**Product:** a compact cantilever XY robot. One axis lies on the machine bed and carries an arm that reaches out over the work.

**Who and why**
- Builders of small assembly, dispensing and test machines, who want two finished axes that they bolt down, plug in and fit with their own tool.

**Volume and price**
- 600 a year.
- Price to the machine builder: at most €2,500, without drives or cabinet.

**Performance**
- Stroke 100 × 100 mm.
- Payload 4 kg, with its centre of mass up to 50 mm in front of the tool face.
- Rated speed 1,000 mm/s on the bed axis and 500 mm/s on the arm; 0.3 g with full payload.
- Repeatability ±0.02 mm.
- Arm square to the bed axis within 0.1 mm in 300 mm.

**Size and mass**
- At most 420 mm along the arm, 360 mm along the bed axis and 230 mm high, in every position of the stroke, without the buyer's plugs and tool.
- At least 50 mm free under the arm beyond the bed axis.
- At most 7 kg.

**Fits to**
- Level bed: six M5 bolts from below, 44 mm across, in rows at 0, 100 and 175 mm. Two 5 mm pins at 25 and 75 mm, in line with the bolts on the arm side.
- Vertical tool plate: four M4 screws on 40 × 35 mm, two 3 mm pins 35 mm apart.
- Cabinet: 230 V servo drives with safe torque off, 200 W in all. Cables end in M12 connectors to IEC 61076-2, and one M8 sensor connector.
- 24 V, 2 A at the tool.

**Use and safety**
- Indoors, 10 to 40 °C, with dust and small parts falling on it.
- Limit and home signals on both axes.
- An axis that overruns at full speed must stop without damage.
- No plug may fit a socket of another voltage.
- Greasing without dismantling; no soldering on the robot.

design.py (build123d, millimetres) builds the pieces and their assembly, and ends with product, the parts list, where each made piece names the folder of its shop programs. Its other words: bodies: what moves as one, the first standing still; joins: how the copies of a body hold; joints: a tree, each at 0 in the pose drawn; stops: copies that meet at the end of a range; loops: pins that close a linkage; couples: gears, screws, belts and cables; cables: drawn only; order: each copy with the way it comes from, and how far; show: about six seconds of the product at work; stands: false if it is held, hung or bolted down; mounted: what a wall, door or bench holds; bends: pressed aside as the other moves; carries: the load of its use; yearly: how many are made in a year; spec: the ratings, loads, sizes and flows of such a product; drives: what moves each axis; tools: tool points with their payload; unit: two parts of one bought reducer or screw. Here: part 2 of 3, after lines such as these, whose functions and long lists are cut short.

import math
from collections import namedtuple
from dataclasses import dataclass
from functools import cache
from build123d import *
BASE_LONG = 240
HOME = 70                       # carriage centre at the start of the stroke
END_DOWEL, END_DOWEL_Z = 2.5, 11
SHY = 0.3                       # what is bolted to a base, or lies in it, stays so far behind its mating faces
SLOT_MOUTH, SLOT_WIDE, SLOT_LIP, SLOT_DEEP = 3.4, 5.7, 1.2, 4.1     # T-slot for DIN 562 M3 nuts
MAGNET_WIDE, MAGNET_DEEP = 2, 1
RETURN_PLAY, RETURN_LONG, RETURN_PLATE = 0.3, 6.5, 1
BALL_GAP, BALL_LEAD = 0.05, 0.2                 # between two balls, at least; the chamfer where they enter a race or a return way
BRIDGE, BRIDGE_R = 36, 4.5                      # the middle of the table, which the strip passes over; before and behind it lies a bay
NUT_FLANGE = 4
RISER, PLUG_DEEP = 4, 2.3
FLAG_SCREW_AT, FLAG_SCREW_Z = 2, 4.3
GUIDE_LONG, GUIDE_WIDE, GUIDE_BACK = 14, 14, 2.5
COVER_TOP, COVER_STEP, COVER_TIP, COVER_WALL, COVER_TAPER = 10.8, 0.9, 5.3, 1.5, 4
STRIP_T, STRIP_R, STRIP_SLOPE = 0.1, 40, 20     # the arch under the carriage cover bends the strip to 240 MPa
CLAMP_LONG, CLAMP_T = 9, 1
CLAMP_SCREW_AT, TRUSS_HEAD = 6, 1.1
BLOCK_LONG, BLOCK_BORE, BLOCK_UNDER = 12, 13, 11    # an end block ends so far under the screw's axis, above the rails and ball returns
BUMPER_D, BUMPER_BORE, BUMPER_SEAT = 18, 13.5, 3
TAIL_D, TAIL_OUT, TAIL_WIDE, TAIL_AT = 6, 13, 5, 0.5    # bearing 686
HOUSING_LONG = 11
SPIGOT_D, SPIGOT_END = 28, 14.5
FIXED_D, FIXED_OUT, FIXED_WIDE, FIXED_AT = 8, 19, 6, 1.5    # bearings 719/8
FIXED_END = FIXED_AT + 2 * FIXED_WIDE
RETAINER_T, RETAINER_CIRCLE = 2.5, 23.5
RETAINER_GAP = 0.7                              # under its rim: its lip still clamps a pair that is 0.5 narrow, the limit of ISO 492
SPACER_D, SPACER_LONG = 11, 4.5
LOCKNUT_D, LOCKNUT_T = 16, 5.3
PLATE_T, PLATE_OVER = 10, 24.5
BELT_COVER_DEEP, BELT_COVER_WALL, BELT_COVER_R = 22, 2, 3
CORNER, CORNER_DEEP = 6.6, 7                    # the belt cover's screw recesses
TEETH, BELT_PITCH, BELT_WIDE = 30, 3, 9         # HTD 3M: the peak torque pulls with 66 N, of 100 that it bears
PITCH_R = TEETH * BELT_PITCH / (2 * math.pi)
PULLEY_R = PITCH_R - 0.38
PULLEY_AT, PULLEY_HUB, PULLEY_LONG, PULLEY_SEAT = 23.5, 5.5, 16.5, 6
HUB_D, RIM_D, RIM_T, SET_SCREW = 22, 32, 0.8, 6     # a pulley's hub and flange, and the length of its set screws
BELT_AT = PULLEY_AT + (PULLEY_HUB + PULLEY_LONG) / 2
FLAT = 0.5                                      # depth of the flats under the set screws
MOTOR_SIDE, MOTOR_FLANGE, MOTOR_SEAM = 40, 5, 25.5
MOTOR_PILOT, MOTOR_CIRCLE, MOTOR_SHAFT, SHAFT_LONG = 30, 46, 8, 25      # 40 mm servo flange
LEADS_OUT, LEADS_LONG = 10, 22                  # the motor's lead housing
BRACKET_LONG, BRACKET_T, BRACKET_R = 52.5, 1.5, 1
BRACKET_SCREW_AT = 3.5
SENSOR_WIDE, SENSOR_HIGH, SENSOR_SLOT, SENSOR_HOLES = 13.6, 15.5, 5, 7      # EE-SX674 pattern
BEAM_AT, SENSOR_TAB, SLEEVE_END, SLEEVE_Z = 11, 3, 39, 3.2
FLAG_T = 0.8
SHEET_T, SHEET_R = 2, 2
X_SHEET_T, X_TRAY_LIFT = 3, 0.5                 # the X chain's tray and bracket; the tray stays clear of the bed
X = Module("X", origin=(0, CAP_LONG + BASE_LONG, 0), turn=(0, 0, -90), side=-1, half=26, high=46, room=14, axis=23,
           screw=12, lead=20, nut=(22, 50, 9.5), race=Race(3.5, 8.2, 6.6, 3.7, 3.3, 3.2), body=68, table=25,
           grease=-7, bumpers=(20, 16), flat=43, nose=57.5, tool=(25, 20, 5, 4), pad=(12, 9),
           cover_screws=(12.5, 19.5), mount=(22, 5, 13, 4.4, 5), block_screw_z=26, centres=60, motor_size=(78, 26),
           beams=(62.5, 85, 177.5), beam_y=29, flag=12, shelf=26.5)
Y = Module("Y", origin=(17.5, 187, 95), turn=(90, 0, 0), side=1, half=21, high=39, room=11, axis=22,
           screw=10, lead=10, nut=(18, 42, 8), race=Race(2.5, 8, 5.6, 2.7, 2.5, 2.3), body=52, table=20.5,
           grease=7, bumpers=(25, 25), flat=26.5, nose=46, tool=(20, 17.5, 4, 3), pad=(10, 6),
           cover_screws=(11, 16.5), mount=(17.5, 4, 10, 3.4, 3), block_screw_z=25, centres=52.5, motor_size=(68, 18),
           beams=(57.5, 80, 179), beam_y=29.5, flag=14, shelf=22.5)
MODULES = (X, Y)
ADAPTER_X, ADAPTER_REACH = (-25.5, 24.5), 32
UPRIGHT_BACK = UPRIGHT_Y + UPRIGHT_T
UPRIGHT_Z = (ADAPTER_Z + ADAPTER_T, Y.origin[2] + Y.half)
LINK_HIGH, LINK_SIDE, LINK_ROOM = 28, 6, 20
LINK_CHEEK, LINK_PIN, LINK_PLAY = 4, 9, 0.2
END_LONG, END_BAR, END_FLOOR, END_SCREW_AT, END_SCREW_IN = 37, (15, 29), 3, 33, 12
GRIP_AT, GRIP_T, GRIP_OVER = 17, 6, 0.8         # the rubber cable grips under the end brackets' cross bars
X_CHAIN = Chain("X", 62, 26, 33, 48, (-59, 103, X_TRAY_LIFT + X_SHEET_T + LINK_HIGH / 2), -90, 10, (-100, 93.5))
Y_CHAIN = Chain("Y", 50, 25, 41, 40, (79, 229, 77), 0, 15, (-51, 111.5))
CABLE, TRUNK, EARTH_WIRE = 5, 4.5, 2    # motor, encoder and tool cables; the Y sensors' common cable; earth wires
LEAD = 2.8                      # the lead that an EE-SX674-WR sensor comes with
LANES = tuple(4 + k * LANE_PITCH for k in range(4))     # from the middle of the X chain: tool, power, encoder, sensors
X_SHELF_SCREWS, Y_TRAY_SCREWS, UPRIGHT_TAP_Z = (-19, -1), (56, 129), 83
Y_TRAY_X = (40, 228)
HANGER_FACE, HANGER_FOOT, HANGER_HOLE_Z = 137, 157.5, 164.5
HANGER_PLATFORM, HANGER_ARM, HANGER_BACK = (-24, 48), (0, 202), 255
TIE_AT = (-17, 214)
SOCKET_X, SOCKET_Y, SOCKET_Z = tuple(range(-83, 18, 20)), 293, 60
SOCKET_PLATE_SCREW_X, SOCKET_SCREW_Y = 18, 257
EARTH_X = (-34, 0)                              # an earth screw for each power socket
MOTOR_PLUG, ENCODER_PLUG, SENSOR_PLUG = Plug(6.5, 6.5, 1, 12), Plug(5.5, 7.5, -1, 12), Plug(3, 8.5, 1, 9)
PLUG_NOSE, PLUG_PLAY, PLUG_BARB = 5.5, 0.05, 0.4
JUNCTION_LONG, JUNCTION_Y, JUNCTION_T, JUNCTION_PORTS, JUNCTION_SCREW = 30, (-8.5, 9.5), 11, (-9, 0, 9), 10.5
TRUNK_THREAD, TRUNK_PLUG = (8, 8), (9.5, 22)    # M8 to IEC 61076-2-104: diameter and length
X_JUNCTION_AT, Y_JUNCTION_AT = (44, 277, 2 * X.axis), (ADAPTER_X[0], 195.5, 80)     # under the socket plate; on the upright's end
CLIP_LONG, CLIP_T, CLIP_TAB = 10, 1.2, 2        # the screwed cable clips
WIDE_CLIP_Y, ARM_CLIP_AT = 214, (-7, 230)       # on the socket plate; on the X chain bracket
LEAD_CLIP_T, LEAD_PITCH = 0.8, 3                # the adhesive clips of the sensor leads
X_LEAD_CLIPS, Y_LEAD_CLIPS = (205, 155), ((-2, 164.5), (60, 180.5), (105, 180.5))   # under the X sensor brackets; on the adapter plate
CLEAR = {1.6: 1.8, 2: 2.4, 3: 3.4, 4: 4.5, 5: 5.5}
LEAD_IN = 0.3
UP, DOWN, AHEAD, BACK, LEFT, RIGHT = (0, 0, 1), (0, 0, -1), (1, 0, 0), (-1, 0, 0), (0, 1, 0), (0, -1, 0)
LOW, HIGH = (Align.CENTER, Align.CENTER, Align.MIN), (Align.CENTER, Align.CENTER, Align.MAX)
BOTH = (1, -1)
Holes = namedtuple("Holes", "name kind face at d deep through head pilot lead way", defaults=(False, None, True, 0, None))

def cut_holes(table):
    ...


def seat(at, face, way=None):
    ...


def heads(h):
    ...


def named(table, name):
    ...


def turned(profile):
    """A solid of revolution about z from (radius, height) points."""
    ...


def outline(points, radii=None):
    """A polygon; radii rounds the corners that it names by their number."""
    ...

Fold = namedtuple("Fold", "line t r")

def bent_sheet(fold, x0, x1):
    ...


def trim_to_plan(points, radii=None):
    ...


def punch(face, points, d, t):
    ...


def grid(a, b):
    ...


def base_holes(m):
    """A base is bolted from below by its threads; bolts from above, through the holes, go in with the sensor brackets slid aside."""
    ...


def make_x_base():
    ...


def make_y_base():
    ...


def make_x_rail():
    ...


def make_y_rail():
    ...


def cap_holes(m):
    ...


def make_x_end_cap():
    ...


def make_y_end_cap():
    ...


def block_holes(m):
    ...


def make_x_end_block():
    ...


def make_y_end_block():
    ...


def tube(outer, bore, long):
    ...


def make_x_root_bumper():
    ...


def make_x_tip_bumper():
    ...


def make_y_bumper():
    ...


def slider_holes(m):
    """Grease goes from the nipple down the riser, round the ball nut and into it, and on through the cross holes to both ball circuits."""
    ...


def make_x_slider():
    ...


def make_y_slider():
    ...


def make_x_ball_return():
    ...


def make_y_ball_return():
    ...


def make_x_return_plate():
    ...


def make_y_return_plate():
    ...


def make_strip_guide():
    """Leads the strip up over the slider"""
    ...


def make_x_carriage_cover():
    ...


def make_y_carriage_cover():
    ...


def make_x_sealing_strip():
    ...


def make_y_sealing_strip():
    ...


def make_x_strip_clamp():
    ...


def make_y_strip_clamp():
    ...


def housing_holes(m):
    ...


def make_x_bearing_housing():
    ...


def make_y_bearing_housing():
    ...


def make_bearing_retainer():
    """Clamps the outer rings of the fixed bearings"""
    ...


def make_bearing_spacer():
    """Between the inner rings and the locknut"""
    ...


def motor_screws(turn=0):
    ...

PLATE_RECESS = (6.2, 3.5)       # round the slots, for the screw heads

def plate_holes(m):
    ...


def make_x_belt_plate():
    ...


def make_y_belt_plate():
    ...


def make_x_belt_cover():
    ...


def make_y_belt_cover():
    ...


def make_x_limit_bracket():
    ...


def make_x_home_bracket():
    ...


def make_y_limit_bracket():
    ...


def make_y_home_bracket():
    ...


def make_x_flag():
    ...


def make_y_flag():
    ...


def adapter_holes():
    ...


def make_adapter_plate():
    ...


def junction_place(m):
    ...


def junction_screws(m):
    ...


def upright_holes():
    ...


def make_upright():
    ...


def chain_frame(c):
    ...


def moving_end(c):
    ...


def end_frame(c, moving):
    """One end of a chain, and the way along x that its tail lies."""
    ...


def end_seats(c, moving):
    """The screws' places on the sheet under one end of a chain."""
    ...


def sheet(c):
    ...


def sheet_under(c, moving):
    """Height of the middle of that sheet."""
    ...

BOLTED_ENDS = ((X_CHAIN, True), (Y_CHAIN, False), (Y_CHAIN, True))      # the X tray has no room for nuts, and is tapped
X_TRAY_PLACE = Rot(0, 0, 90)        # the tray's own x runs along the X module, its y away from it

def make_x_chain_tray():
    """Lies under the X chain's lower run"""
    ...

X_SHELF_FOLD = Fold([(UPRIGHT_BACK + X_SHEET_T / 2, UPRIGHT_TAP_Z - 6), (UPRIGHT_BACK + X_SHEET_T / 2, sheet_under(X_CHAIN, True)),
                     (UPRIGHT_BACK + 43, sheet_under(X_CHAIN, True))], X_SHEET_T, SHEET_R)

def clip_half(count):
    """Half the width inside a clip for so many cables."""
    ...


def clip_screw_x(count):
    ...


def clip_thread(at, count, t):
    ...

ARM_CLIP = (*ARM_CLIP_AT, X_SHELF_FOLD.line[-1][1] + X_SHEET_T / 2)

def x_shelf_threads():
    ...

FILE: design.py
def make_x_chain_bracket():
    """Carries the X chain's moving end, which is unbolted and swung aside to take the Y belt cover off, and the Y motor's cables"""
    left, right, rear = X_CHAIN.origin[0] - X_CHAIN.wide / 2, X_SHELF_SCREWS[1] + 6, X_SHELF_FOLD.line[-1][0]
    with BuildPart() as p:
        bent_sheet(X_SHELF_FOLD, left, right)
        trim_to_plan([(ADAPTER_X[0], UPRIGHT_BACK), (right, UPRIGHT_BACK), (right, rear), (left, rear),
                      (left, UPRIGHT_BACK + 8), (ADAPTER_X[0], UPRIGHT_BACK + 8)], {2: 3, 3: 2, 4: 2, 5: 2})
        punch(LEFT, [(x, UPRIGHT_BACK + X_SHEET_T, UPRIGHT_TAP_Z) for x in X_SHELF_SCREWS], CLEAR[4], X_SHEET_T)
        punch(UP, end_seats(X_CHAIN, True), CLEAR[3], X_SHEET_T)
        cut_holes(x_shelf_threads())
    return p.part


Y_TRAY_LIP = Y_CHAIN.origin[1] + Y_CHAIN.wide / 2 + 4.5
Y_TRAY_FOLD = Fold([(UPRIGHT_BACK + SHEET_T / 2, UPRIGHT_TAP_Z + 6), (UPRIGHT_BACK + SHEET_T / 2, sheet_under(Y_CHAIN, False)),
                    (Y_TRAY_LIP, sheet_under(Y_CHAIN, False)), (Y_TRAY_LIP, sheet_under(Y_CHAIN, False) + 11)], SHEET_T, SHEET_R)


def make_y_chain_tray():
    """Lies under the Y chain's lower run"""
    (x0, x1), a, b, front = Y_TRAY_X, Y_TRAY_SCREWS[0] - 7, Y_TRAY_SCREWS[1] + 7, UPRIGHT_BACK + 6
    with BuildPart() as p:
        bent_sheet(Y_TRAY_FOLD, x0, x1)
        trim_to_plan([(x0, front), (a, front), (a, UPRIGHT_BACK), (b, UPRIGHT_BACK), (b, front), (x1, front), (x1, Y_TRAY_LIP + SHEET_T),
                      (x0, Y_TRAY_LIP + SHEET_T)], {0: 2, 1: 1, 4: 1, 5: 2})
        punch(LEFT, [(x, UPRIGHT_BACK + SHEET_T, UPRIGHT_TAP_Z) for x in Y_TRAY_SCREWS], CLEAR[4], SHEET_T)
        punch(UP, end_seats(Y_CHAIN, False), CLEAR[3], SHEET_T)
    return p.part


HANGER_Z = sheet_under(Y_CHAIN, True)
HANGER_FOLD = Fold([(HANGER_FACE + SHEET_T / 2, HANGER_FOOT), (HANGER_FACE + SHEET_T / 2, HANGER_Z), (HANGER_BACK, HANGER_Z)], SHEET_T, 1)


def make_y_chain_bracket():
    """Carries the Y chain's moving end; its two holes, at the carriage's pitch, bolt to the user's tool plate."""
    middle, (left, right), knee = Y.origin[0] + HOME, HANGER_PLATFORM, HANGER_FACE + 3.5
    a, b = middle - 25.5, middle + 25.5
    with BuildPart() as p:
        bent_sheet(HANGER_FOLD, left, b)
        trim_to_plan([(a, HANGER_FACE), (b, HANGER_FACE), (b, knee), (right, knee + b - right - 2), (right, HANGER_BACK), (left, HANGER_BACK),
                      (left, HANGER_ARM[1]), HANGER_ARM, (a, knee)], {4: 2, 5: 2, 6: 1})
        punch(RIGHT, [(middle + s * Y.tool[0], HANGER_FACE, HANGER_HOLE_Z) for s in BOTH], CLEAR[4], SHEET_T)
        punch(UP, [*end_seats(Y_CHAIN, True), (*TIE_AT, HANGER_Z + SHEET_T / 2)], CLEAR[3], SHEET_T)
    return p.part


SOCKET_PLATE_TOP = 2 * X.axis + SHEET_T
SOCKET_FOLD = Fold([(WIDE_CLIP_Y - 7, SOCKET_PLATE_TOP - SHEET_T / 2), (SOCKET_Y - SHEET_T / 2, SOCKET_PLATE_TOP - SHEET_T / 2),
                    (SOCKET_Y - SHEET_T / 2, SOCKET_Z + 9)], SHEET_T, 1)
WIDE_CLIP = (X_CHAIN.origin[0] + (LANES[0] + LANES[-1]) / 2, WIDE_CLIP_Y, SOCKET_PLATE_TOP)


def socket_plate_threads():
    return [clip_thread(WIDE_CLIP, len(LANES), SHEET_T),
            Holes("junction threads", "tapped", UP, [(x, y, SOCKET_PLATE_TOP) for x, y, _ in junction_screws(X)], 3, SHEET_T, True),
            Holes("earth thread", "tapped", UP, [(EARTH_X[0], SOCKET_SCREW_Y, SOCKET_PLATE_TOP)], 4, SHEET_T, True)]


def make_socket_plate():
    """The robot's connector panel, above the X belt drive. A tongue carries the cables over the motor, and a tab the junction block"""
    left, front, tip = SOCKET_X[0] - 9, SOCKET_SCREW_Y - 4, SOCKET_FOLD.line[0][0]
    (a, b), (x, y, _) = (WIDE_CLIP[0] - 21, WIDE_CLIP[0] + 14), X_JUNCTION_AT
    right = x + JUNCTION_LONG / 2 + 1
    with BuildPart() as p:
        bent_sheet(SOCKET_FOLD, left, right)
        trim_to_plan([(a, tip), (b, tip), (b, front - 8), (b + 4, front), (X.half, front), (X.half, y - 7), (right, y - 7), (right, y + 7), (X.half, y + 7),
                      (X.half, SOCKET_Y), (left, SOCKET_Y), (left, SOCKET_Y - 14), (a, front + 14)], {k: 2 for k in (0, 1, 2, 3, 4, 5, 6, 7, 8, 11, 12)})
        punch(LEFT, [(x, SOCKET_Y, SOCKET_Z) for x in SOCKET_X], 12.2, SHEET_T)
        punch(UP, [(s * SOCKET_PLATE_SCREW_X, SOCKET_SCREW_Y, SOCKET_PLATE_TOP) for s in BOTH], CLEAR[3], SHEET_T)
        punch(UP, [(EARTH_X[1], SOCKET_SCREW_Y, SOCKET_PLATE_TOP)], CLEAR[4], SHEET_T)
        cut_holes(socket_plate_threads())
    return p.part


def grip_outline(c):
    """A grip is slipped over the cables by its slit, and pressed into an end bracket, whose floor and cross bar close it on them."""
    wide = c.wide - 2 * LINK_SIDE + GRIP_OVER
    with BuildSketch() as s:
        RectangleRounded(wide, LINK_ROOM + GRIP_OVER, 1)
        if c is X_CHAIN:
            with Locations(((LANES[0] + LANES[-1]) / 2, 0)):
                SlotCenterToCenter(LANES[-1] - LANES[0], TRUNK - 0.5, mode=Mode.SUBTRACT)
        else:
            Circle((CABLE - 0.8) / 2, mode=Mode.SUBTRACT)
        with Locations((LANES[-1] * (c is X_CHAIN), 0)):
            Rectangle(wide, 1.5, align=(Align.MIN, Align.CENTER), mode=Mode.SUBTRACT)
    return s.sketch


def cable_grip(c):
    """Relieves the cables at each end of a chain"""
    with BuildPart() as p:
        extrude(grip_outline(c), amount=GRIP_T, dir=UP)
    return p.part


def make_x_cable_grip():
    return cable_grip(X_CHAIN)


def make_y_cable_grip():
    return cable_grip(Y_CHAIN)


# ---------------------------------------------------------------- bought parts
def socket_screw(head, d, long, key, sunk):
    """head: its (radius, height) contour from the shank outward and up."""
    top = head[-1][1]
    with BuildPart() as p:
        add(turned([(0, -long), (0.38 * d, -long), (d / 2, 0.12 * d - long), *head, (0, top)]))
        with BuildSketch(Plane.XY.offset(top)):
            RegularPolygon(key / 2, 6, major_radius=False)
        extrude(amount=-sunk, mode=Mode.SUBTRACT)
    return p.part


@cache
def make_cap_screw(d, long):
    r, key = {1.6: (1.5, 1.5), 2: (1.9, 1.5), 3: (2.75, 2.5), 4: (3.5, 3)}[d]
    return socket_screw([(d / 2, 0), (r, 0), (r, 0.9 * d), (r - 0.08 * d, d)], d, long, key, 0.55 * d)


@cache
def make_button_screw(d, long):
    r = 0.95 * d
    return socket_screw([(d / 2, 0), (r, 0), (r, 0.08 * d), (0.9 * r, 0.22 * d), (0.42 * r, 0.55 * d)], d, long, d / 2 + 0.5, 0.35 * d)


def make_countersunk_screw():
    return socket_screw([(1.5, -1.85), (3.35, 0)], 3, 6, 2, 1.1)


def make_truss_screw():
    return socket_screw([(1.5, 0), (4, 0), (4, 0.4), (3.8, 0.6), (2.1, 0.6), (2, TRUSS_HEAD)], 3, 8, 2, 1.3)


def make_set_screw():
    return socket_screw([(1.5, 0)], 3, SET_SCREW, 1.5, 1.5)


def hexagon(across, bore, thick):
    with BuildPart() as p:
        with BuildSketch():
            RegularPolygon(across / 2, 6, major_radius=False)
            if bore:
                Circle(bore / 2, mode=Mode.SUBTRACT)
        extrude(amount=thick)
    return p.part


def make_hex_bolt():
    with BuildPart() as p:
        add(hexagon(8, 0, 3.5))
        Cylinder(2.5, 16, align=HIGH)
    return p.part


def make_nylon_nut():
    with BuildPart() as p:
        add(hexagon(5.5, 0, NUT_HIGH))
        Cylinder(2.6, 4, align=LOW)
        Hole(1.5)
    return p.part


def make_locknut():
    with BuildPart() as p:
        add(tube(LOCKNUT_D, FIXED_D, LOCKNUT_T))
        with PolarLocations(LOCKNUT_D / 2, 4):
            Box(3, 3, LOCKNUT_T, align=LOW, mode=Mode.SUBTRACT)
    return p.part


def make_square_nut():
    with BuildPart() as p:
        Box(5.5, 5.5, 1.8, align=LOW)
        Hole(1.5)
    return p.part


@cache
def make_dowel(d, long):
    with BuildPart() as p:
        Cylinder(d / 2, long, align=LOW)
        chamfer(p.edges().filter_by(GeomType.CIRCLE), d / 10)
    return p.part


def make_magnet_strip():
    with BuildPart() as p:
        Box(BASE_LONG - 2 * SHY, MAGNET_WIDE - 0.1, MAGNET_DEEP, align=HIGH)
    return p.part


def make_grease_nipple():
    return turned([(0.5, -3.5), (1.5, -3.5), (1.5, 0), (2.5, 0), (2.5, 1.6), (1.6, 1.6), (0.5, 0.7)])


def make_circlip():
    with BuildPart() as p:
        with BuildSketch():
            Circle(4.1)
            with Locations(*[(3.9, s * 1.7) for s in BOTH]):
                Circle(1.3)
                Circle(0.6, mode=Mode.SUBTRACT)
            Circle((TAIL_D - 0.3) / 2, mode=Mode.SUBTRACT)
            Rectangle(6, 1, align=(Align.MIN, Align.CENTER), mode=Mode.SUBTRACT)
        extrude(amount=0.7)
    return p.part


def make_fixed_outer_ring():
    """With its balls and seals, which stand back from the faces."""
    r, w = FIXED_OUT / 2, FIXED_WIDE
    return turned([(5.8, 0.3), (8, 0.3), (8, 0), (r - 0.3, 0), (r, 0.3), (r, w - 0.3), (r - 0.3, w), (8, w), (8, w - 0.3), (5.8, w - 0.3)])


SCREW_TAIL = BASE_LONG + TAIL_AT + TAIL_WIDE
LOCKNUT_AT = FIXED_END + SPACER_LONG
SCREW_THREAD = (FIXED_END + 1.5, PULLEY_AT)


def ball_screw(m):
    """Rolled, with both ends machined; in the drive's frame"""
    r, end, tail = m.screw / 2, PULLEY_AT + PULLEY_LONG, TAIL_D / 2
    shaft = turned([(0, end), (PULLEY_SEAT / 2 - LEAD_IN, end), (PULLEY_SEAT / 2, end - LEAD_IN), (PULLEY_SEAT / 2, PULLEY_AT),
                    (FIXED_D / 2 - LEAD_IN, PULLEY_AT), (FIXED_D / 2, PULLEY_AT - LEAD_IN), (FIXED_D / 2, FIXED_AT), (5, FIXED_AT), (5, 0), (r - 0.01, -1),
                    (r - 0.01, 1 - BASE_LONG), (4, -BASE_LONG), (4, TAIL_WIDE - SCREW_TAIL), (tail, TAIL_WIDE - SCREW_TAIL), (tail, -SCREW_TAIL),
                    (tail - 0.15, -SCREW_TAIL), (tail - 0.15, -SCREW_TAIL - 0.8), (tail, -SCREW_TAIL - 0.8), (tail, -SCREW_TAIL - 1.7),
                    (tail - LEAD_IN, -SCREW_TAIL - 2), (0, -SCREW_TAIL - 2)])
    with BuildPart() as p:
        add(shaft)
        with Locations((PULLEY_SEAT / 2 - FLAT + 1, 0, PULLEY_AT + 0.5)):
            Box(2, PULLEY_SEAT, PULLEY_LONG, align=LOW, mode=Mode.SUBTRACT)
    return p.part


def ball_nut(m):
    """z = 0 is the flange's seat"""
    (d, long, holes), groove = m.nut, m.grease - m.body / 2
    with BuildPart() as p:
        with BuildSketch():
            RectangleRounded(2 * holes + 4, 2 * holes + 4, 2)
            with Locations(*grid(holes, holes)):
                Circle(CLEAR[2] / 2, mode=Mode.SUBTRACT)
        extrude(amount=NUT_FLANGE)
        Cylinder(d / 2, long - NUT_FLANGE, align=HIGH)
        chamfer(p.edges().group_by(Axis.Z)[0], 0.5)
        Hole(m.screw / 2 + 0.03)
        with Locations((0, 0, groove - 1.5)):
            add(tube(d + 1, d - 1.6, 3), mode=Mode.SUBTRACT)
        punch(LEFT, [(0, d / 2, groove)], 1.5, d / 2)
    return p.part


def on_racetrack(s, straight, r):
    """The point s along a racetrack whose first straight starts at (r, 0) and runs along y; and the way out from it."""
    lap, s = divmod(s, straight + math.pi * r)
    a = max(s - straight, 0) / r
    out, y = Vector(math.cos(a), math.sin(a)), min(s, straight)
    return (Vector(0, straight - y) - out * r, -out) if lap % 2 else (Vector(0, y) + out * r, out)


def make_ball(d):
    with BuildPart() as p:
        Sphere(d / 2)
    return p.part


SET_SCREW_WAYS = (AHEAD, LEFT)      # the first bears on the shaft's flat


def pulley(bore, deep, rim_at):
    """HTD 3M, with one flange and two set screws; its bore ends in a step at deep, if it doesn't go through"""
    with BuildPart() as p:
        with BuildSketch(Plane.XY.offset(PULLEY_HUB)):
            Circle(PULLEY_R)
            with PolarLocations(PULLEY_R - 0.25, TEETH):
                Circle(1, mode=Mode.SUBTRACT)
        extrude(amount=PULLEY_LONG - PULLEY_HUB)
        Cylinder(HUB_D / 2, PULLEY_HUB, align=LOW)
        with Locations((0, 0, rim_at)):
            Cylinder(RIM_D / 2, RIM_T, align=LOW)
        Cylinder(bore / 2 + 0.005, deep, align=LOW, mode=Mode.SUBTRACT)
        Hole(bore / 2 - 1.5)
        for x, y, _ in SET_SCREW_WAYS:
            punch((x, y, 0), [(HUB_D / 2 * x, HUB_D / 2 * y, PULLEY_HUB / 2)], 3, HUB_D / 2)
    return p.part


def make_screw_pulley():
    """Stops on the screw's shoulder. Its flange lies behind the belt, which slides on from the open side."""
    return pulley(PULLEY_SEAT, PULLEY_LONG, PULLEY_HUB)


def make_motor_pulley():
    """Stops on the shaft's end. It goes in last, and its flange lies before the belt."""
    return pulley(MOTOR_SHAFT, HOUSING_LONG + SHAFT_LONG - PULLEY_AT, PULLEY_LONG - RIM_T)


def belt(m):
    with BuildPart() as p:
        with BuildSketch():
            with Locations((0, m.centres / 2)):
                SlotCenterToCenter(m.centres, 2 * PULLEY_R + 2.4, rotation=90)
                SlotCenterToCenter(m.centres, 2 * PULLEY_R, rotation=90, mode=Mode.SUBTRACT)
            teeth = [on_racetrack(k * BELT_PITCH, m.centres, PITCH_R) for k in range(round(2 * m.centres / BELT_PITCH) + TEETH)]
            with Locations(*[at - out * (PITCH_R - PULLEY_R + 0.3) for at, out in teeth]):
                Circle(0.85)
        extrude(amount=BELT_WIDE / 2, both=True)
    return p.part


def plug_nose(plug, play=0):
    """z = 0 is the socket's face. With play it is the socket, with the window that the barb springs into."""
    a, b, k = plug.wide / 2 + play, plug.high / 2 + play, plug.key
    with BuildPart() as p:
        extrude(outline([(-k * a, b), (k * a, b), (k * a, 1.5 - b), (k * (a - 1.5), -b), (-k * a, -b)]), amount=PLUG_NOSE, dir=DOWN)
        barb = outline([(b, play - 2.5), (b + PLUG_BARB, play - 2.5), (b + PLUG_BARB, -3), (b, -4.5 - play)])
        extrude(Plane.YZ * barb, amount=1 + play, both=True)
    return p.part


def make_plug(plug):
    nose = plug_nose(plug)
    with BuildPart() as p:
        with BuildSketch():
            RectangleRounded(plug.wide + 1.5, plug.high + 1.5, 1)
        extrude(amount=plug.long)
        chamfer(p.edges().group_by(Axis.Z)[-1], 0.8)
        add(nose)
    return p.part


def motor_sockets(m):
    """In a motor's frame: the power socket, then the encoder's."""
    long, wide = m.motor_size
    return [Pos(-(MOTOR_SIDE + LEADS_OUT) / 2, s * m.side * wide / 4, LEADS_LONG - long) * Rot(0, 0, -90) for s in (-1, 1)]


def motor_case(m):
    """The flange's face is z = 0; the sockets in the lead housing look toward the flange."""
    half, ears, (long, leads_wide) = MOTOR_SIDE / 2, motor_screws(), m.motor_size
    sockets = [at * plug_nose(plug, PLUG_PLAY) for at, plug in zip(motor_sockets(m), (MOTOR_PLUG, ENCODER_PLUG))]
    with BuildPart() as p:
        for start, end, corner in (0, MOTOR_SEAM, 3), (MOTOR_SEAM, long, 0.8):
            with BuildSketch(Plane.XY.offset(-start)) as s:
                Rectangle(MOTOR_SIDE, MOTOR_SIDE)
                chamfer([v for v in s.vertices() if v.X * v.Y < 0], corner)
                chamfer([v for v in s.vertices() if v.X * v.Y > 0], 1.5)
            extrude(amount=start - end)
        for start, relief in (MOTOR_FLANGE, 16), (MOTOR_SEAM, 17.5):
            with BuildSketch(Plane.XY.offset(-start)):
                with Locations((half, half), (-half, -half)):
                    RectangleRounded(relief, relief, 3.5)
            extrude(amount=-long, mode=Mode.SUBTRACT)
        with BuildSketch(Plane.XY.offset(-MOTOR_SEAM)):
            Rectangle(MOTOR_SIDE, MOTOR_SIDE)
            Rectangle(MOTOR_SIDE - 0.6, MOTOR_SIDE - 0.6, mode=Mode.SUBTRACT)
        extrude(amount=-0.4, mode=Mode.SUBTRACT)
        with Locations((-half - LEADS_OUT / 2, 0, -long)):
            Box(LEADS_OUT, leads_wide, LEADS_LONG, align=LOW)
        add(sockets, mode=Mode.SUBTRACT)
        add(turned([(0, 0), (MOTOR_PILOT / 2, 0), (MOTOR_PILOT / 2, 2.2), (MOTOR_PILOT / 2 - LEAD_IN, 2.5), (0, 2.5)]))
        add(turned([(0, 3), (4.03, 3), (4.03, -9), (10.4, -9), (10.4, -45), (4.03, -45), (4.03, -60), (0, -60)]), mode=Mode.SUBTRACT)
        punch(UP, [(x, y, 0) for x, y in ears], CLEAR[4], MOTOR_FLANGE)
    return p.part


def make_motor_rotor():
    r = MOTOR_SHAFT / 2
    with BuildPart() as p:
        add(turned([(0, SHAFT_LONG), (r - 0.5, SHAFT_LONG), (r, SHAFT_LONG - 0.5), (r, -9.05), (10, -9.05), (10, -44.95), (r, -44.95), (r, -59), (0, -59)]))
        with Locations((r - FLAT + 1, 0, 8)):
            Box(2, MOTOR_SHAFT, 20, align=LOW, mode=Mode.SUBTRACT)
    return p.part


def make_sensor():
    half, prong = SENSOR_WIDE / 2, (SENSOR_WIDE - SENSOR_SLOT) / 2
    with BuildPart() as p:
        extrude(outline([(0, -half), (BEAM_AT, -half), (BEAM_AT, half), (0, half)], {0: 2.5, 3: 2.5}), amount=SENSOR_TAB, dir=UP)
        extrude(outline([(8, -half), (17, -half), (21.5, -2.5), (21.5, 2.5), (17, half), (8, half)]), amount=6, dir=UP)
        with BuildSketch(Plane.XY.offset(6)):
            with Locations(*[(BEAM_AT, s * (half - prong / 2)) for s in BOTH]):
                RectangleRounded(6, prong, 1.8)
        extrude(amount=SENSOR_HIGH - 6)
        with Locations(seat((20, 0, SLEEVE_Z), AHEAD)):
            Cylinder(LEAD / 2, SLEEVE_END - 20, align=LOW)
        punch(UP, [(BRACKET_SCREW_AT, s * SENSOR_HOLES / 2, SENSOR_TAB) for s in BOTH], 3.2, SENSOR_TAB)
    return p.part


def link_socket(c, x, way):
    """What a link leaves free about the pin at x for its neighbour, which lies toward way and bends up."""
    r = LINK_HIGH / 2 + LINK_PLAY
    with BuildSketch(Plane.XZ) as s:
        with Locations((x, 0)):
            Circle(r)
        with Locations((x + way * 6.5, 0)):
            Rectangle(20, 2 * r + 2)
        with Locations(Pos(x, 0) * Rot(0, 0, way * c.bend) * Pos(way * 10, r / 2)):
            Rectangle(20, r)
    return s.sketch


def link_body(c, x0, x1, fork, nose):
    """A length of chain from x0 to x1, with a fork and a nose where they are given."""
    inner, room, far = c.wide / 2 - LINK_CHEEK, LINK_ROOM / 2, 2 * END_LONG
    # A nose's mouth leans toward the inside of the loop: its lower lip keeps the loop shut, its upper one clears the cables.
    mouth = [(x1 + 5, -room), (x1 + LINK_HIGH / 2, -room / 2), (far, -room / 2), (far, room + 2.3), (x1 + 6, room + 2.3), (x1 + 6, room)]
    with BuildPart() as p:
        with BuildSketch(Plane.XZ):
            with Locations(((x0 + x1) / 2, 0)):
                Rectangle(x1 - x0, LINK_HIGH)
            with Locations(*[(x, 0) for x, there in ((x0, fork), (x1, nose)) if there]):
                Circle(LINK_HIGH / 2)
        extrude(amount=c.wide / 2, both=True)
        if fork:
            extrude(link_socket(c, x0, -1), amount=inner + 0.1, both=True, mode=Mode.SUBTRACT)
            with Locations((x0, 0, 0)):
                Cylinder(LINK_PIN / 2 + 0.05, 2 * inner + 5, rotation=(90, 0, 0), mode=Mode.SUBTRACT)
        if nose:
            for s in BOTH:
                extrude(Pos(0, s * (inner - 0.1), 0) * link_socket(c, x1, 1), amount=c.wide, dir=(0, s, 0), mode=Mode.SUBTRACT)
            with Locations((x1, 0, 0)):
                Cylinder(LINK_PIN / 2, 2 * inner + 4.6, rotation=(90, 0, 0))
        extrude(Plane.XZ * outline([(-far, room), (-far, -room), *(mouth if nose else [(far, -room), (far, room)])]),
                amount=c.wide / 2 - LINK_SIDE, both=True, mode=Mode.SUBTRACT)
    return p.part


def chain_link(c):
    return link_body(c, 0, c.pitch, True, True)


def chain_end(c, moving):
    """Its tail lies toward s * x and its floor toward s * z; the other side is open but for a cross bar."""
    s = 1 if moving else -1
    with BuildPart() as p:
        add(link_body(c, min(0, s * END_LONG), max(0, s * END_LONG), moving, not moving))
        for a, b in (END_BAR[1], END_LONG), (-LINK_HIGH, END_BAR[0]):
            with Locations((s * (a + b) / 2, 0, -s * LINK_HIGH / 2)):
                Box(b - a, c.wide - 2 * LINK_SIDE, LINK_HIGH, mode=Mode.SUBTRACT)
        if moving:
            Cylinder(LINK_PIN / 2 + 0.05, c.wide, rotation=(90, 0, 0), mode=Mode.SUBTRACT)
        with Locations(*[seat((s * END_SCREW_AT, k * (c.wide / 2 - END_SCREW_IN), s * LINK_ROOM / 2), (0, 0, -s)) for k in BOTH]):
            CounterBoreHole(CLEAR[3] / 2, 3.1, (LINK_HIGH - LINK_ROOM) / 2 - END_FLOOR, LINK_HIGH)
    return p.part


TIE_FLOOR, NUT_HIGH = 2, 2.4


def make_tie_mount():
    with BuildPart() as p:
        Box(13.5, 17, 3.5, align=LOW)
        with Locations(*[(0, s * 7.7, 0) for s in BOTH]):
            Box(13.5, 1.6, 7.5, align=LOW)
        with Locations(*[(s * 5.9, 0, 0) for s in BOTH]):
            Box(1.7, 7, 7, align=LOW)
        with Locations((1.2, -7.7, 3.5)):
            Box(13.5, 1.6, 4, align=LOW, mode=Mode.SUBTRACT)
        with Locations((0, 0, 3.5)):
            Box(14, 4, 2.2, align=LOW, mode=Mode.SUBTRACT)
            CounterBoreHole(1.7, 3.2, 3.5 - TIE_FLOOR)
    return p.part


SOCKET_REAR, SOCKET_FRONT, SOCKET_NUT = 10, 11.5, 2.5

def make_socket(pins, key):
    """An M12 socket to IEC 61076-2 on a ready-made lead. It goes in from behind the panel, whose outer face is z = 0."""
    back, floor = -SHEET_T, SOCKET_FRONT - 8
    with BuildPart() as p:
        add(turned([(0, -SOCKET_REAR), (4.5, -SOCKET_REAR), (4.5, back - 3), (7.5, back - 3), (7.5, back), (6, back), (6, SOCKET_FRONT),
                    (4.7, SOCKET_FRONT), (4.7, floor), (0, floor)]))
        with Locations((4.5, 0, floor)):
            Box(1.4, key, 8, align=LOW)
        with Locations((0, 0, floor)):
            with PolarLocations(2.75, pins, 180 / pins):
                Cylinder(0.75 if pins == 4 else 0.4, 5, align=LOW)
    return p.part


def make_tool_socket():
    """An M8 socket to IEC 61076-2-104, moulded on the tool cable. The cable grip sits between its collar and its sleeve's shoulder at z = 0"""
    return turned([(0, -GRIP_T - 2), (4.5, -GRIP_T - 2), (4.5, -GRIP_T), (CABLE / 2, -GRIP_T), (CABLE / 2, 0), (4.5, 0), (4.5, 14), (3.5, 14), (3.5, 8), (0, 8)])


def junction_ports():
    return [seat((x, JUNCTION_Y[0], JUNCTION_T / 2), RIGHT, AHEAD) for x in JUNCTION_PORTS]


TRUNK_SEAT = seat((0, JUNCTION_Y[1], JUNCTION_T / 2), LEFT)
TRUNK_GAP = 1.5         # the plug seats on the thread's end, and stops so far before the block


def make_junction_block():
    """Potted; three sensor sockets on one side, and an M8 connector with five pins on the other"""
    sockets, (d, long) = [at * plug_nose(SENSOR_PLUG, PLUG_PLAY) for at in junction_ports()], TRUNK_THREAD
    with BuildPart() as p:
        with BuildSketch():
            with Locations((0, sum(JUNCTION_Y) / 2)):
                RectangleRounded(JUNCTION_LONG, JUNCTION_Y[1] - JUNCTION_Y[0], 1)
        extrude(amount=JUNCTION_T)
        add(sockets, mode=Mode.SUBTRACT)
        with Locations(TRUNK_SEAT):
            Cylinder(d / 2, long, align=LOW)
        with Locations(TRUNK_SEAT * Pos(0, 0, long)):
            Cylinder(d / 2 - 1.2, long - 2, align=HIGH, mode=Mode.SUBTRACT)
        punch(UP, [(s * JUNCTION_SCREW, 0, JUNCTION_T) for s in BOTH], 3.2, JUNCTION_T)
    return p.part


def make_trunk_plug():
    (d, long), r, deep = TRUNK_PLUG, TRUNK_THREAD[0] / 2, TRUNK_THREAD[1] - TRUNK_GAP
    return turned([(0, deep), (r, deep), (r, 0), (d / 2, 0), (d / 2, long - 8), (TRUNK / 2 + 0.5, long), (0, long)])


def make_cable_clip(count):
    """Holds cables side by side on a sheet, along y"""
    half, screw = clip_half(count), clip_screw_x(count)
    outer, top = half + CLIP_T, CABLE + CLIP_T
    section = outline([(screw - 4, 0), (-half, 0), (-half, CABLE), (half, CABLE), (half, 0), (outer, 0), (outer, top), (-outer, top), (-outer, CLIP_TAB),
                       (screw - 4, CLIP_TAB)], {2: 2, 3: 2, 6: 2 + CLIP_T, 7: 2 + CLIP_T})
    with BuildPart() as p:
        extrude(Plane.XZ * section, amount=CLIP_LONG / 2, both=True)
        punch(UP, [(screw, 0, CLIP_TAB)], CLEAR[3], CLIP_TAB)
    return p.part


def make_lead_clip():
    """Takes three leads, along y, through the slit in its top"""
    wide = 3 * LEAD_PITCH
    with BuildPart() as p:
        Box(wide + 2 * LEAD_CLIP_T, CLIP_LONG, LEAD + 2 * LEAD_CLIP_T, align=LOW)
        with Locations((0, 0, LEAD_CLIP_T)):
            Box(wide, CLIP_LONG, LEAD, align=LOW, mode=Mode.SUBTRACT)
            Box(0.8, CLIP_LONG, 2 * LEAD, align=LOW, mode=Mode.SUBTRACT)
    return p.part


def make_earth_lug():
    with BuildPart() as p:
        with BuildSketch():
            Circle(4)
            Rectangle(4, 12, align=(Align.CENTER, Align.MIN))
            Circle(2.15, mode=Mode.SUBTRACT)
        extrude(amount=0.8)
        with Locations((0, 9.5, 0)):
            Box(4, 5, 3.4, align=LOW)
    return p.part


# ---------------------------------------------------------------- the chains' curve
def root(f, low, high):
    for _ in range(40):
        mid = (low + high) / 2
        low, high = (mid, high) if f(mid) < 0 else (low, mid)
    return low


@cache
def chain_pins(c, travel=0):
    """The pins of a chain: along its tray, round the loop, up a slope, and level into the moving end."""
    knee, r = (c.end[0] + travel + c.pitch, c.end[1]), c.radius

    def lay(loop):
        reach = math.dist(knee, (loop, r))
        wrap = math.atan2(knee[1] - r, knee[0] - loop) + math.asin(r / reach)

        def point(s):
            a, past = min(max((s - loop) / r, 0), wrap), max(s - loop - r * wrap, 0)
            return min(s, loop) + r * math.sin(a) + past * math.cos(wrap), r * (1 - math.cos(a)) + past * math.sin(wrap)

        run = [0]
        for _ in range(c.links - 1):
            run.append(root(lambda s: math.dist(point(s), point(run[-1])) - c.pitch, run[-1], run[-1] + 2 * c.pitch))
        return loop + r * wrap + math.sqrt(reach ** 2 - r ** 2) - run[-1], [point(s) for s in run]

    return lay(root(lambda loop: lay(loop)[0], knee[0], c.links * c.pitch))[1] + [(knee[0] - c.pitch, knee[1])]


def chain_headings(c, travel=0):
    pins = chain_pins(c, travel)
    return [(math.degrees(math.atan2(b[1] - a[1], b[0] - a[0])) + 90) % 360 - 90 for a, b in zip(pins, pins[1:])]


def chain_bends(c, travel=0):
    headings = [0, *chain_headings(c, travel)]
    return [b - a for a, b in zip(headings, headings[1:])]


def link_places(c):
    return [chain_frame(c) * Pos(x, 0, z) * Rot(0, -heading, 0) for (x, z), heading in zip(chain_pins(c), chain_headings(c))]


# ---------------------------------------------------------------- places
def ends(m):
    """The frames of a base's two ends, x pointing inward."""
    return [m.place, m.place * Pos(BASE_LONG, 0, 0) * Rot(0, 0, 180)]


def slider_ends(m, long):
    """The frames of the two ends of a slider or of its bridge, x pointing outward."""
    return [m.carriage * Rot(0, 0, turn) * Pos(long / 2, 0, 0) for turn in (0, 180)]


def return_seats(m, lift=0):
    return [at * Pos(lift, 0, m.race.z) * Plane.YZ.location for at in slider_ends(m, m.body)]


def ball_rows(m):
    """The centres of a slider's balls, in its frame: both return ways, the turns at the tip and at the root, and each race."""
    turn, chord, straight = m.race.turn, m.race.ball + BALL_GAP, m.body / 2 + RETURN_PLATE
    step = 2 * math.asin(chord / 2 / turn)
    last = straight + turn * math.cos(step) - math.sqrt(chord ** 2 - (turn - turn * math.sin(step)) ** 2)
    gaps = int(2 * last / chord)
    row = [last * (2 * k / gaps - 1) for k in range(gaps + 1)]
    turns = [[(e * (straight + turn * math.cos(a)), s * (m.race_y - turn + turn * math.sin(a))) for s in BOTH for a in (-step, step, 0)] for e in BOTH]
    return [[(x, s * (m.race_y - 2 * turn)) for s in BOTH for x in row], *turns, *[[(x, s * m.race_y) for x in row] for s in BOTH]]


def ball_places(m):
    return [m.carriage * Pos(x, y, m.race.z) for row in ball_rows(m) for x, y in row]


def bumper_seats(m):
    return [end * seat((BLOCK_LONG - BUMPER_SEAT, 0, m.axis), AHEAD) for end in ends(m)]


def at_holes(frame, table, name, lift=0):
    return [frame * place * Pos(0, 0, lift) for h in named(table, name) for place in heads(h)]


def sensor_side(m):
    return Rot(0, 0, 90 + 90 * m.side)


def stations(m):
    """For each sensor: its bracket's frame, and the way its lead runs in that frame."""
    return [(m.place * Pos(beam - lead * BEAM_AT, -m.side * m.head, m.shelf) * sensor_side(m), -lead * m.side) for beam, lead in zip(m.beams, (-1, 1, -1))]


def sensor_places(m):
    return [frame * Pos(0, m.beam_y - m.head, 0) * Rot(0, 0, 90 - 90 * hand) for frame, hand in stations(m)]


def sensor_screws(m):
    return [at * Pos(BRACKET_SCREW_AT, s * SENSOR_HOLES / 2, 0) for at in sensor_places(m) for s in BOTH]


def bracket_screws(m):
    return [frame * Pos(hand * x, BRACKET_T, m.slot_z - m.shelf) * Rot(-90, 0, 0)
            for frame, hand in stations(m) for x in (BRACKET_SCREW_AT, BRACKET_LONG - BRACKET_SCREW_AT)]


def rotor_place(m):
    """Turned so that its pulley's grooves meet the belt's teeth."""
    return m.drive * Pos(0, m.centres, HOUSING_LONG) * Rot(0, 0, -m.centres % BELT_PITCH / BELT_PITCH * 360 / TEETH)


def pulley_places(m):
    return m.drive * Pos(0, 0, PULLEY_AT), rotor_place(m) * Pos(0, 0, PULLEY_AT - HOUSING_LONG)


def set_screw_places(m):
    return [at * Pos(0, 0, PULLEY_HUB / 2) * seat((0, 0, 0), out) * Pos(0, 0, bore / 2 - FLAT * (out == AHEAD) + SET_SCREW)
            for at, bore in zip(pulley_places(m), (PULLEY_SEAT, MOTOR_SHAFT)) for out in SET_SCREW_WAYS]


def socket_places():
    return [seat((x, SOCKET_Y, SOCKET_Z), LEFT) for x in SOCKET_X]


def grip_places(c):
    return [frame * Pos(s * (GRIP_AT + GRIP_T / 2) - GRIP_T / 2, 0, 0) * Plane.YZ.location for frame, s in (end_frame(c, False), end_frame(c, True))]


def sensor_plug_places(m):
    """In the order of the sensors."""
    return [junction_place(m) * at for at in junction_ports()[::-1]]


def lead_clip_places():
    return ([Pos(X.beam_y, y, X.shelf - BRACKET_T) * Rot(0, 180, 0) for y in X_LEAD_CLIPS]
            + [Pos(x, y, UPRIGHT_Z[0]) * Rot(0, 0, 90) for x, y in Y_LEAD_CLIPS])


ORIGIN = Location()
EARTHS = [Pos(x, SOCKET_SCREW_Y, SOCKET_PLATE_TOP) * Rot(0, 0, 45) for x in EARTH_X]
TRUNK_PLUG_AT = junction_place(Y) * TRUNK_SEAT * Pos(0, 0, TRUNK_GAP)
X_POWER, X_ENCODER, TOOL_SUPPLY, Y_POWER, Y_ENCODER, Y_SENSORS = range(len(SOCKET_X))
TIE = Pos(*TIE_AT, HANGER_Z + SHEET_T / 2)
TOOL_SOCKET = moving_end(Y_CHAIN) * seat((GRIP_AT + GRIP_T, 0, 0), AHEAD)

if __name__ == "__main__":
    x_rail, y_rail, x_grip, y_grip = make_x_rail(), make_y_rail(), make_x_cable_grip(), make_y_cable_grip()
    magnet_strip, guide, retainer, spacer = make_magnet_strip(), make_strip_guide(), make_bearing_retainer(), make_bearing_spacer()
    x_block, y_block, x_return, y_return = make_x_end_block(), make_y_end_block(), make_x_ball_return(), make_y_ball_return()
    x_clamp, y_clamp, x_limit, y_limit = make_x_strip_clamp(), make_y_strip_clamp(), make_x_limit_bracket(), make_y_limit_bracket()
    y_bumper, x_ball, y_ball = make_y_bumper(), make_ball(X.race.ball), make_ball(Y.race.ball)
    x_plate, y_plate, junction, lead_clip, earth_lug = make_x_return_plate(), make_y_return_plate(), make_junction_block(), make_lead_clip(), make_earth_lug()
    motor_plug, encoder_plug, sensor_plug = make_plug(MOTOR_PLUG), make_plug(ENCODER_PLUG), make_plug(SENSOR_PLUG)
    fixed_inner, fixed_outer = tube(11.5, FIXED_D, FIXED_WIDE), make_fixed_outer_ring()
    tail_inner, tail_outer, circlip = tube(8.2, TAIL_D, TAIL_WIDE), tube(TAIL_OUT, 8.3, TAIL_WIDE), make_circlip()
    locknut, screw_pulley, motor_pulley = make_locknut(), make_screw_pulley(), make_motor_pulley()
    motor_rotor, sensor, nipple = make_motor_rotor(), make_sensor(), make_grease_nipple()
    x_link, y_link = chain_link(X_CHAIN), chain_link(Y_CHAIN)
    power_socket, encoder_socket, socket_nut = make_socket(4, 2.6), make_socket(8, 1.4), hexagon(14, 12, SOCKET_NUT)
    truss, countersunk, set_screw, hex_bolt, square_nut = make_truss_screw(), make_countersunk_screw(), make_set_screw(), make_hex_bolt(), make_square_nut()
    sensor_nut, nylon_nut = hexagon(5.5, 3, NUT_HIGH), make_nylon_nut()
    fixed_places = [m.drive * Pos(0, 0, FIXED_AT + k * FIXED_WIDE) for m in MODULES for k in (0, 1)]
    tail_places = [m.drive * Pos(0, 0, -SCREW_TAIL) for m in MODULES]

    assembly = Compound(children=[
        X.place * make_x_base(),  # X base-1
        Y.place * make_y_base(),  # Y base-1
        *[X.place * Pos(0, s * X.race_y, X.race.z) * Rot(90 - 90 * s, 0, 0) * x_rail for s in BOTH],  # X rail
        *[Y.place * Pos(0, s * Y.race_y, Y.race.z) * Rot(90 - 90 * s, 0, 0) * y_rail for s in BOTH],  # Y rail
        *[m.place * Pos(BASE_LONG / 2, s * m.magnet_y, m.high) * magnet_strip for m in MODULES for s in BOTH],  # Magnet strip
        *[at * make_dowel(END_DOWEL, 8) for m in MODULES for at in at_holes(m.place, base_holes(m), "end dowels", -4)],  # End dowel
        *[at * x_block for at in ends(X)],  # X end block
        *[at * y_block for at in ends(Y)],  # Y end block
        bumper_seats(X)[0] * make_x_root_bumper(),  # X root bumper-1
        bumper_seats(X)[1] * make_x_tip_bumper(),  # X tip bumper-1
        *[at * y_bumper for at in bumper_seats(Y)],  # Y bumper
        *[at * truss for m in MODULES for at in at_holes(m.place, base_holes(m), "block screws")],  # Block screw
        X.place * Pos(BASE_LONG, 0, 0) * make_x_end_cap(),  # X end cap-1
        Y.place * Pos(BASE_LONG, 0, 0) * make_y_end_cap(),  # Y end cap-1
        *[at * make_cap_screw(3, 14) for m in MODULES for at in at_holes(m.place * Pos(BASE_LONG, 0, 0), cap_holes(m), "cap screws")],  # Cap screw
        X.place * Pos(0, 0, X.high) * Rot(0, 0, -90) * make_x_sealing_strip(),  # X sealing strip-1
        Y.place * Pos(0, 0, Y.high) * Rot(0, 0, -90) * make_y_sealing_strip(),  # Y sealing strip-1
        *[at * Pos(CLAMP_SCREW_AT, 0, X.high + STRIP_T) * x_clamp for at in ends(X)],  # X strip clamp
        *[at * Pos(CLAMP_SCREW_AT, 0, Y.high + STRIP_T) * y_clamp for at in ends(Y)],  # Y strip clamp
        *[at * truss for m in MODULES for end in ends(m) for at in at_holes(end, block_holes(m), "clamp threads", STRIP_T + CLAMP_T)],  # Clamp screw

        X.carriage * make_x_slider(),  # X slider-1
        Y.carriage * make_y_slider(),  # Y slider-1
        *[at * x_ball for at in ball_places(X)],  # X guide ball
        *[at * y_ball for at in ball_places(Y)],  # Y guide ball
        *[at * x_plate for at in return_seats(X)],  # X return plate
        *[at * y_plate for at in return_seats(Y)],  # Y return plate
        *[at * x_return for at in return_seats(X, RETURN_PLATE)],  # X ball return
        *[at * y_return for at in return_seats(Y, RETURN_PLATE)],  # Y ball return
        *[at * make_cap_screw(2, 10) for m in MODULES for at in at_holes(m.carriage, slider_holes(m), "return threads", RETURN_PLATE + RETURN_LONG)],  # Return screw
        *[at * make_dowel(RISER, PLUG_DEEP) for m in MODULES for at in at_holes(m.carriage, slider_holes(m), "grease riser", -PLUG_DEEP)],  # Riser plug
        *[at * Pos(0, 0, m.high) * guide for m in MODULES for at in slider_ends(m, BRIDGE)],  # Strip guide
        *[at * make_cap_screw(3, 6) for m in MODULES for at in at_holes(m.carriage, slider_holes(m), "guide thread", GUIDE_BACK + 0.06)],  # Guide screw
        X.carriage * seat((X.body / 2, 0, X.axis), AHEAD) * ball_nut(X),  # X ball nut-1
        Y.carriage * seat((Y.body / 2, 0, Y.axis), AHEAD) * ball_nut(Y),  # Y ball nut-1
        *[at * make_cap_screw(2, 8) for m in MODULES for at in at_holes(m.carriage, slider_holes(m), "nut threads", NUT_FLANGE)],  # Nut screw
        *[at * nipple for m in MODULES for at in at_holes(m.carriage, slider_holes(m), "nipple thread")],  # Grease nipple
        X.deck * make_x_carriage_cover(),  # X carriage cover-1
        Y.deck * make_y_carriage_cover(),  # Y carriage cover-1
        *[m.deck * Pos(x, y, COVER_TOP) * countersunk for m in MODULES for x, y in grid(*m.cover_screws)],  # Cover screw
        X.deck * sensor_side(X) * Pos(0, X.table, 0) * make_x_flag(),  # X flag-1
        Y.deck * sensor_side(Y) * Pos(0, Y.table, 0) * make_y_flag(),  # Y flag-1
        *[m.deck * sensor_side(m) * seat((s * FLAG_SCREW_AT, y, FLAG_SCREW_Z), face) * make_cap_screw(1.6, 4)
          for m in MODULES for y, face in ((m.table + FLAG_T, LEFT), (-m.table, RIGHT)) for s in BOTH],  # Flag screw

        X.drive * ball_screw(X),  # X ball screw-1
        Y.drive * ball_screw(Y),  # Y ball screw-1
        X.place * make_x_bearing_housing(),  # X bearing housing-1
        Y.place * make_y_bearing_housing(),  # Y bearing housing-1
        *[at * make_cap_screw(3, 14) for m in MODULES for at in at_holes(m.place, housing_holes(m), "housing screws")],  # Housing screw
        *[at * fixed_inner for at in fixed_places],  # Fixed bearing inner ring
        *[at * fixed_outer for at in fixed_places],  # Fixed bearing outer ring
        *[m.drive * Pos(0, 0, SPIGOT_END + RETAINER_GAP) * retainer for m in MODULES],  # Bearing retainer
        *[at * make_cap_screw(2, 8) for m in MODULES for at in at_holes(m.place, housing_holes(m), "retainer threads", RETAINER_GAP + RETAINER_T)],  # Retainer screw
        *[m.drive * Pos(0, 0, FIXED_END) * spacer for m in MODULES],  # Bearing spacer
        *[m.drive * Pos(0, 0, LOCKNUT_AT) * locknut for m in MODULES],  # Locknut
        *[at * tail_inner for at in tail_places],  # Tail bearing inner ring
        *[at * tail_outer for at in tail_places],  # Tail bearing outer ring
        *[at * Pos(0, 0, -0.7) * circlip for at in tail_places],  # Circlip
        X.drive * Pos(0, 0, HOUSING_LONG) * make_x_belt_plate(),  # X belt plate-1
        Y.drive * Pos(0, 0, HOUSING_LONG) * make_y_belt_plate(),  # Y belt plate-1
        *[at * make_cap_screw(3, 12) for m in MODULES for at in at_holes(m.place, housing_holes(m), "plate threads", PLATE_T - PLATE_RECESS[1])],  # Plate screw
        X.motor * motor_case(X),  # X motor case-1
        Y.motor * motor_case(Y),  # Y motor case-1
        rotor_place(X) * motor_rotor,  # X motor rotor-1
        rotor_place(Y) * motor_rotor,  # Y motor rotor-1
        *[m.motor * seat((x, y, -MOTOR_FLANGE), DOWN) * make_cap_screw(4, 12) for m in MODULES for x, y in motor_screws()],  # Motor screw
        *[pulley_places(m)[0] * screw_pulley for m in MODULES],  # Screw pulley
        *[pulley_places(m)[1] * motor_pulley for m in MODULES],  # Motor pulley
        *[at * set_screw for m in MODULES for at in set_screw_places(m)],  # Set screw
        X.drive * Pos(0, 0, BELT_AT) * belt(X),  # X belt-1
        Y.drive * Pos(0, 0, BELT_AT) * belt(Y),  # Y belt-1
        X.drive * Pos(0, 0, HOUSING_LONG + PLATE_T) * make_x_belt_cover(),  # X belt cover-1
        Y.drive * Pos(0, 0, HOUSING_LONG + PLATE_T) * make_y_belt_cover(),  # Y belt cover-1
        *[at * make_cap_screw(3, 20) for m in MODULES
          for at in at_holes(m.drive * Pos(0, 0, HOUSING_LONG), plate_holes(m), "cover threads", BELT_COVER_DEEP - CORNER_DEEP)],  # Belt cover screw

        *[at * x_limit for at, _ in stations(X)[::2]],  # X limit bracket
        *[at * y_limit for at, _ in stations(Y)[::2]],  # Y limit bracket
        stations(X)[1][0] * make_x_home_bracket(),  # X home bracket-1
        stations(Y)[1][0] * make_y_home_bracket(),  # Y home bracket-1
        *[at * make_cap_screw(3, 5) for m in MODULES for at in bracket_screws(m)],  # Bracket screw
        *[at * Pos(0, 0, -BRACKET_T - SLOT_LIP - 1.8) * square_nut for m in MODULES for at in bracket_screws(m)],  # Slot nut
        *[at * sensor for m in MODULES for at in sensor_places(m)],  # Sensor
        *[at * Pos(0, 0, SENSOR_TAB) * make_cap_screw(3, 8) for m in MODULES for at in sensor_screws(m)],  # Sensor screw
        *[at * Pos(0, 0, -BRACKET_T - NUT_HIGH) * sensor_nut for m in MODULES for at in sensor_screws(m)],  # Sensor nut

        ORIGIN * make_adapter_plate(),  # Adapter plate-1
        ORIGIN * make_upright(),  # Upright-1
        *[at * hex_bolt for at in at_holes(ORIGIN, adapter_holes(), "carriage bolts")],  # Adapter bolt
        *[at * make_dowel(4, 10) for at in at_holes(X.carriage, slider_holes(X), "tool dowels", -4.2)],  # Adapter dowel
        *[at * make_cap_screw(4, 12) for at in at_holes(ORIGIN, adapter_holes(), "upright screws")],  # Upright screw
        *[at * make_dowel(4, 10) for at in at_holes(ORIGIN, adapter_holes(), "upright dowels", -5)],  # Upright dowel
        *[at * make_cap_screw(4, 20) for at in at_holes(ORIGIN, upright_holes(), "module screws")],  # Module screw
        *[at * make_dowel(3, 10) for at in at_holes(ORIGIN, upright_holes(), "module dowels", -5)],  # Module dowel

        X_TRAY_PLACE * make_x_chain_tray(),  # X chain tray-1
        ORIGIN * make_x_chain_bracket(),  # X chain bracket-1
        ORIGIN * make_y_chain_tray(),  # Y chain tray-1
        ORIGIN * make_y_chain_bracket(),  # Y chain bracket-1
        *[at * make_button_screw(3, 8) for at in at_holes(X.place, base_holes(X), "tray threads", X_SHEET_T)],  # X tray screw
        *[at * Pos(0, 0, t) * make_button_screw(4, 8)
          for at, t in zip(at_holes(ORIGIN, upright_holes(), "tray threads"), (X_SHEET_T, X_SHEET_T, SHEET_T, SHEET_T))],  # Upright tray screw
        chain_frame(X_CHAIN) * chain_end(X_CHAIN, False),  # X chain fixed end-1
        chain_frame(Y_CHAIN) * chain_end(Y_CHAIN, False),  # Y chain fixed end-1
        moving_end(X_CHAIN) * chain_end(X_CHAIN, True),  # X chain moving end-1
        moving_end(Y_CHAIN) * chain_end(Y_CHAIN, True),  # Y chain moving end-1
        *[at * x_link for at in link_places(X_CHAIN)],  # X chain link
        *[at * y_link for at in link_places(Y_CHAIN)],  # Y chain link
        *[Pos(at) * Pos(0, 0, END_FLOOR) * make_button_screw(3, 6) for at in end_seats(X_CHAIN, False)],  # X chain foot screw
        *[Pos(at) * Pos(0, 0, END_FLOOR) * make_button_screw(3, 12) for at in end_seats(X_CHAIN, True)],  # X chain screw
        *[Pos(at) * Pos(0, 0, END_FLOOR) * make_button_screw(3, 10) for moving in (False, True) for at in end_seats(Y_CHAIN, moving)],  # Y chain screw
        *[Pos(at) * seat((0, 0, -sheet(c)), DOWN) * nylon_nut for c, moving in BOLTED_ENDS for at in end_seats(c, moving)],  # Chain nut
        *[at * x_grip for at in grip_places(X_CHAIN)],  # X cable grip
        *[at * y_grip for at in grip_places(Y_CHAIN)],  # Y cable grip
        TOOL_SOCKET * make_tool_socket(),  # Tool socket-1
        TIE * make_tie_mount(),  # Tie mount-1
        TIE * Pos(0, 0, TIE_FLOOR) * make_button_screw(3, 10),  # Tie mount screw-1
        TIE * seat((0, 0, -SHEET_T), DOWN) * nylon_nut,  # Tie mount nut-1

        ORIGIN * make_socket_plate(),  # Socket plate-1
        *[at * make_button_screw(3, 8) for at in at_holes(X.place, housing_holes(X), "socket plate threads", SHEET_T)],  # Socket plate screw
        *[socket_places()[k] * power_socket for k in (X_POWER, Y_POWER)],  # Power socket
        *[socket_places()[k] * encoder_socket for k in (X_ENCODER, Y_ENCODER)],  # Encoder socket
        socket_places()[TOOL_SUPPLY] * make_socket(4, 2),  # Tool supply socket-1
        socket_places()[Y_SENSORS] * make_socket(5, 1.4),  # Sensor socket-1
        *[at * socket_nut for at in socket_places()],  # Socket nut
        *[at * earth_lug for at in EARTHS],  # Earth lug
        *[at * Pos(0, 0, 0.8) * make_button_screw(4, 8) for at in EARTHS],  # Earth screw
        *[m.motor * motor_sockets(m)[0] * motor_plug for m in MODULES],  # Motor plug
        *[m.motor * motor_sockets(m)[1] * encoder_plug for m in MODULES],  # Encoder plug
        *[junction_place(m) * junction for m in MODULES],  # Junction block
        *[junction_place(m) * Pos(s * JUNCTION_SCREW, 0, JUNCTION_T) * make_cap_screw(3, 16) for m in MODULES for s in BOTH],  # Junction screw
        *[at * sensor_plug for m in MODULES for at in sensor_plug_places(m)],  # Sensor plug
        TRUNK_PLUG_AT * make_trunk_plug(),  # Trunk plug-1
        Pos(WIDE_CLIP) * make_cable_clip(len(LANES)),  # Wide cable clip-1
        Pos(ARM_CLIP) * make_cable_clip(2),  # Cable clip-1
        *[at * make_button_screw(3, 6) for at in at_holes(ORIGIN, socket_plate_threads() + x_shelf_threads(), "clip thread", CLIP_TAB)],  # Clip screw
        *[at * lead_clip for at in lead_clip_places()],  # Lead clip
    ])


# ---------------------------------------------------------------- the product
ALUMINIUM, SHEET_STEEL = "aluminium 6061-T6", "steel DC01"
ANODISED, POLISHED, CREAM, PLATED = "anodised aluminium", "polished aluminium", "#e4e1d1", "zinc steel"


def made(name, material, finish, **more):
    return {name: {"folder": name.lower().replace(" ", "_"), "material": material, "finish": finish, **more}}


def for_each_module(name, material, finish, **more):
    return made(f"X {name}", material, finish, **more) | made(f"Y {name}", material, finish, **more)


def standard(size, *names, finish=PLATED):
    return {name: {"bought": size, "finish": finish} for name in names}


def bought(name, what, material, finish, grams, **more):
    return {name: {"bought": what, "material": material, "finish": finish, "grams": grams, **more}}


def thread(male, d, pitch, start, end):
    return {"male": male, "d": d, "pitch": pitch, "from": list(start), "to": list(end)}
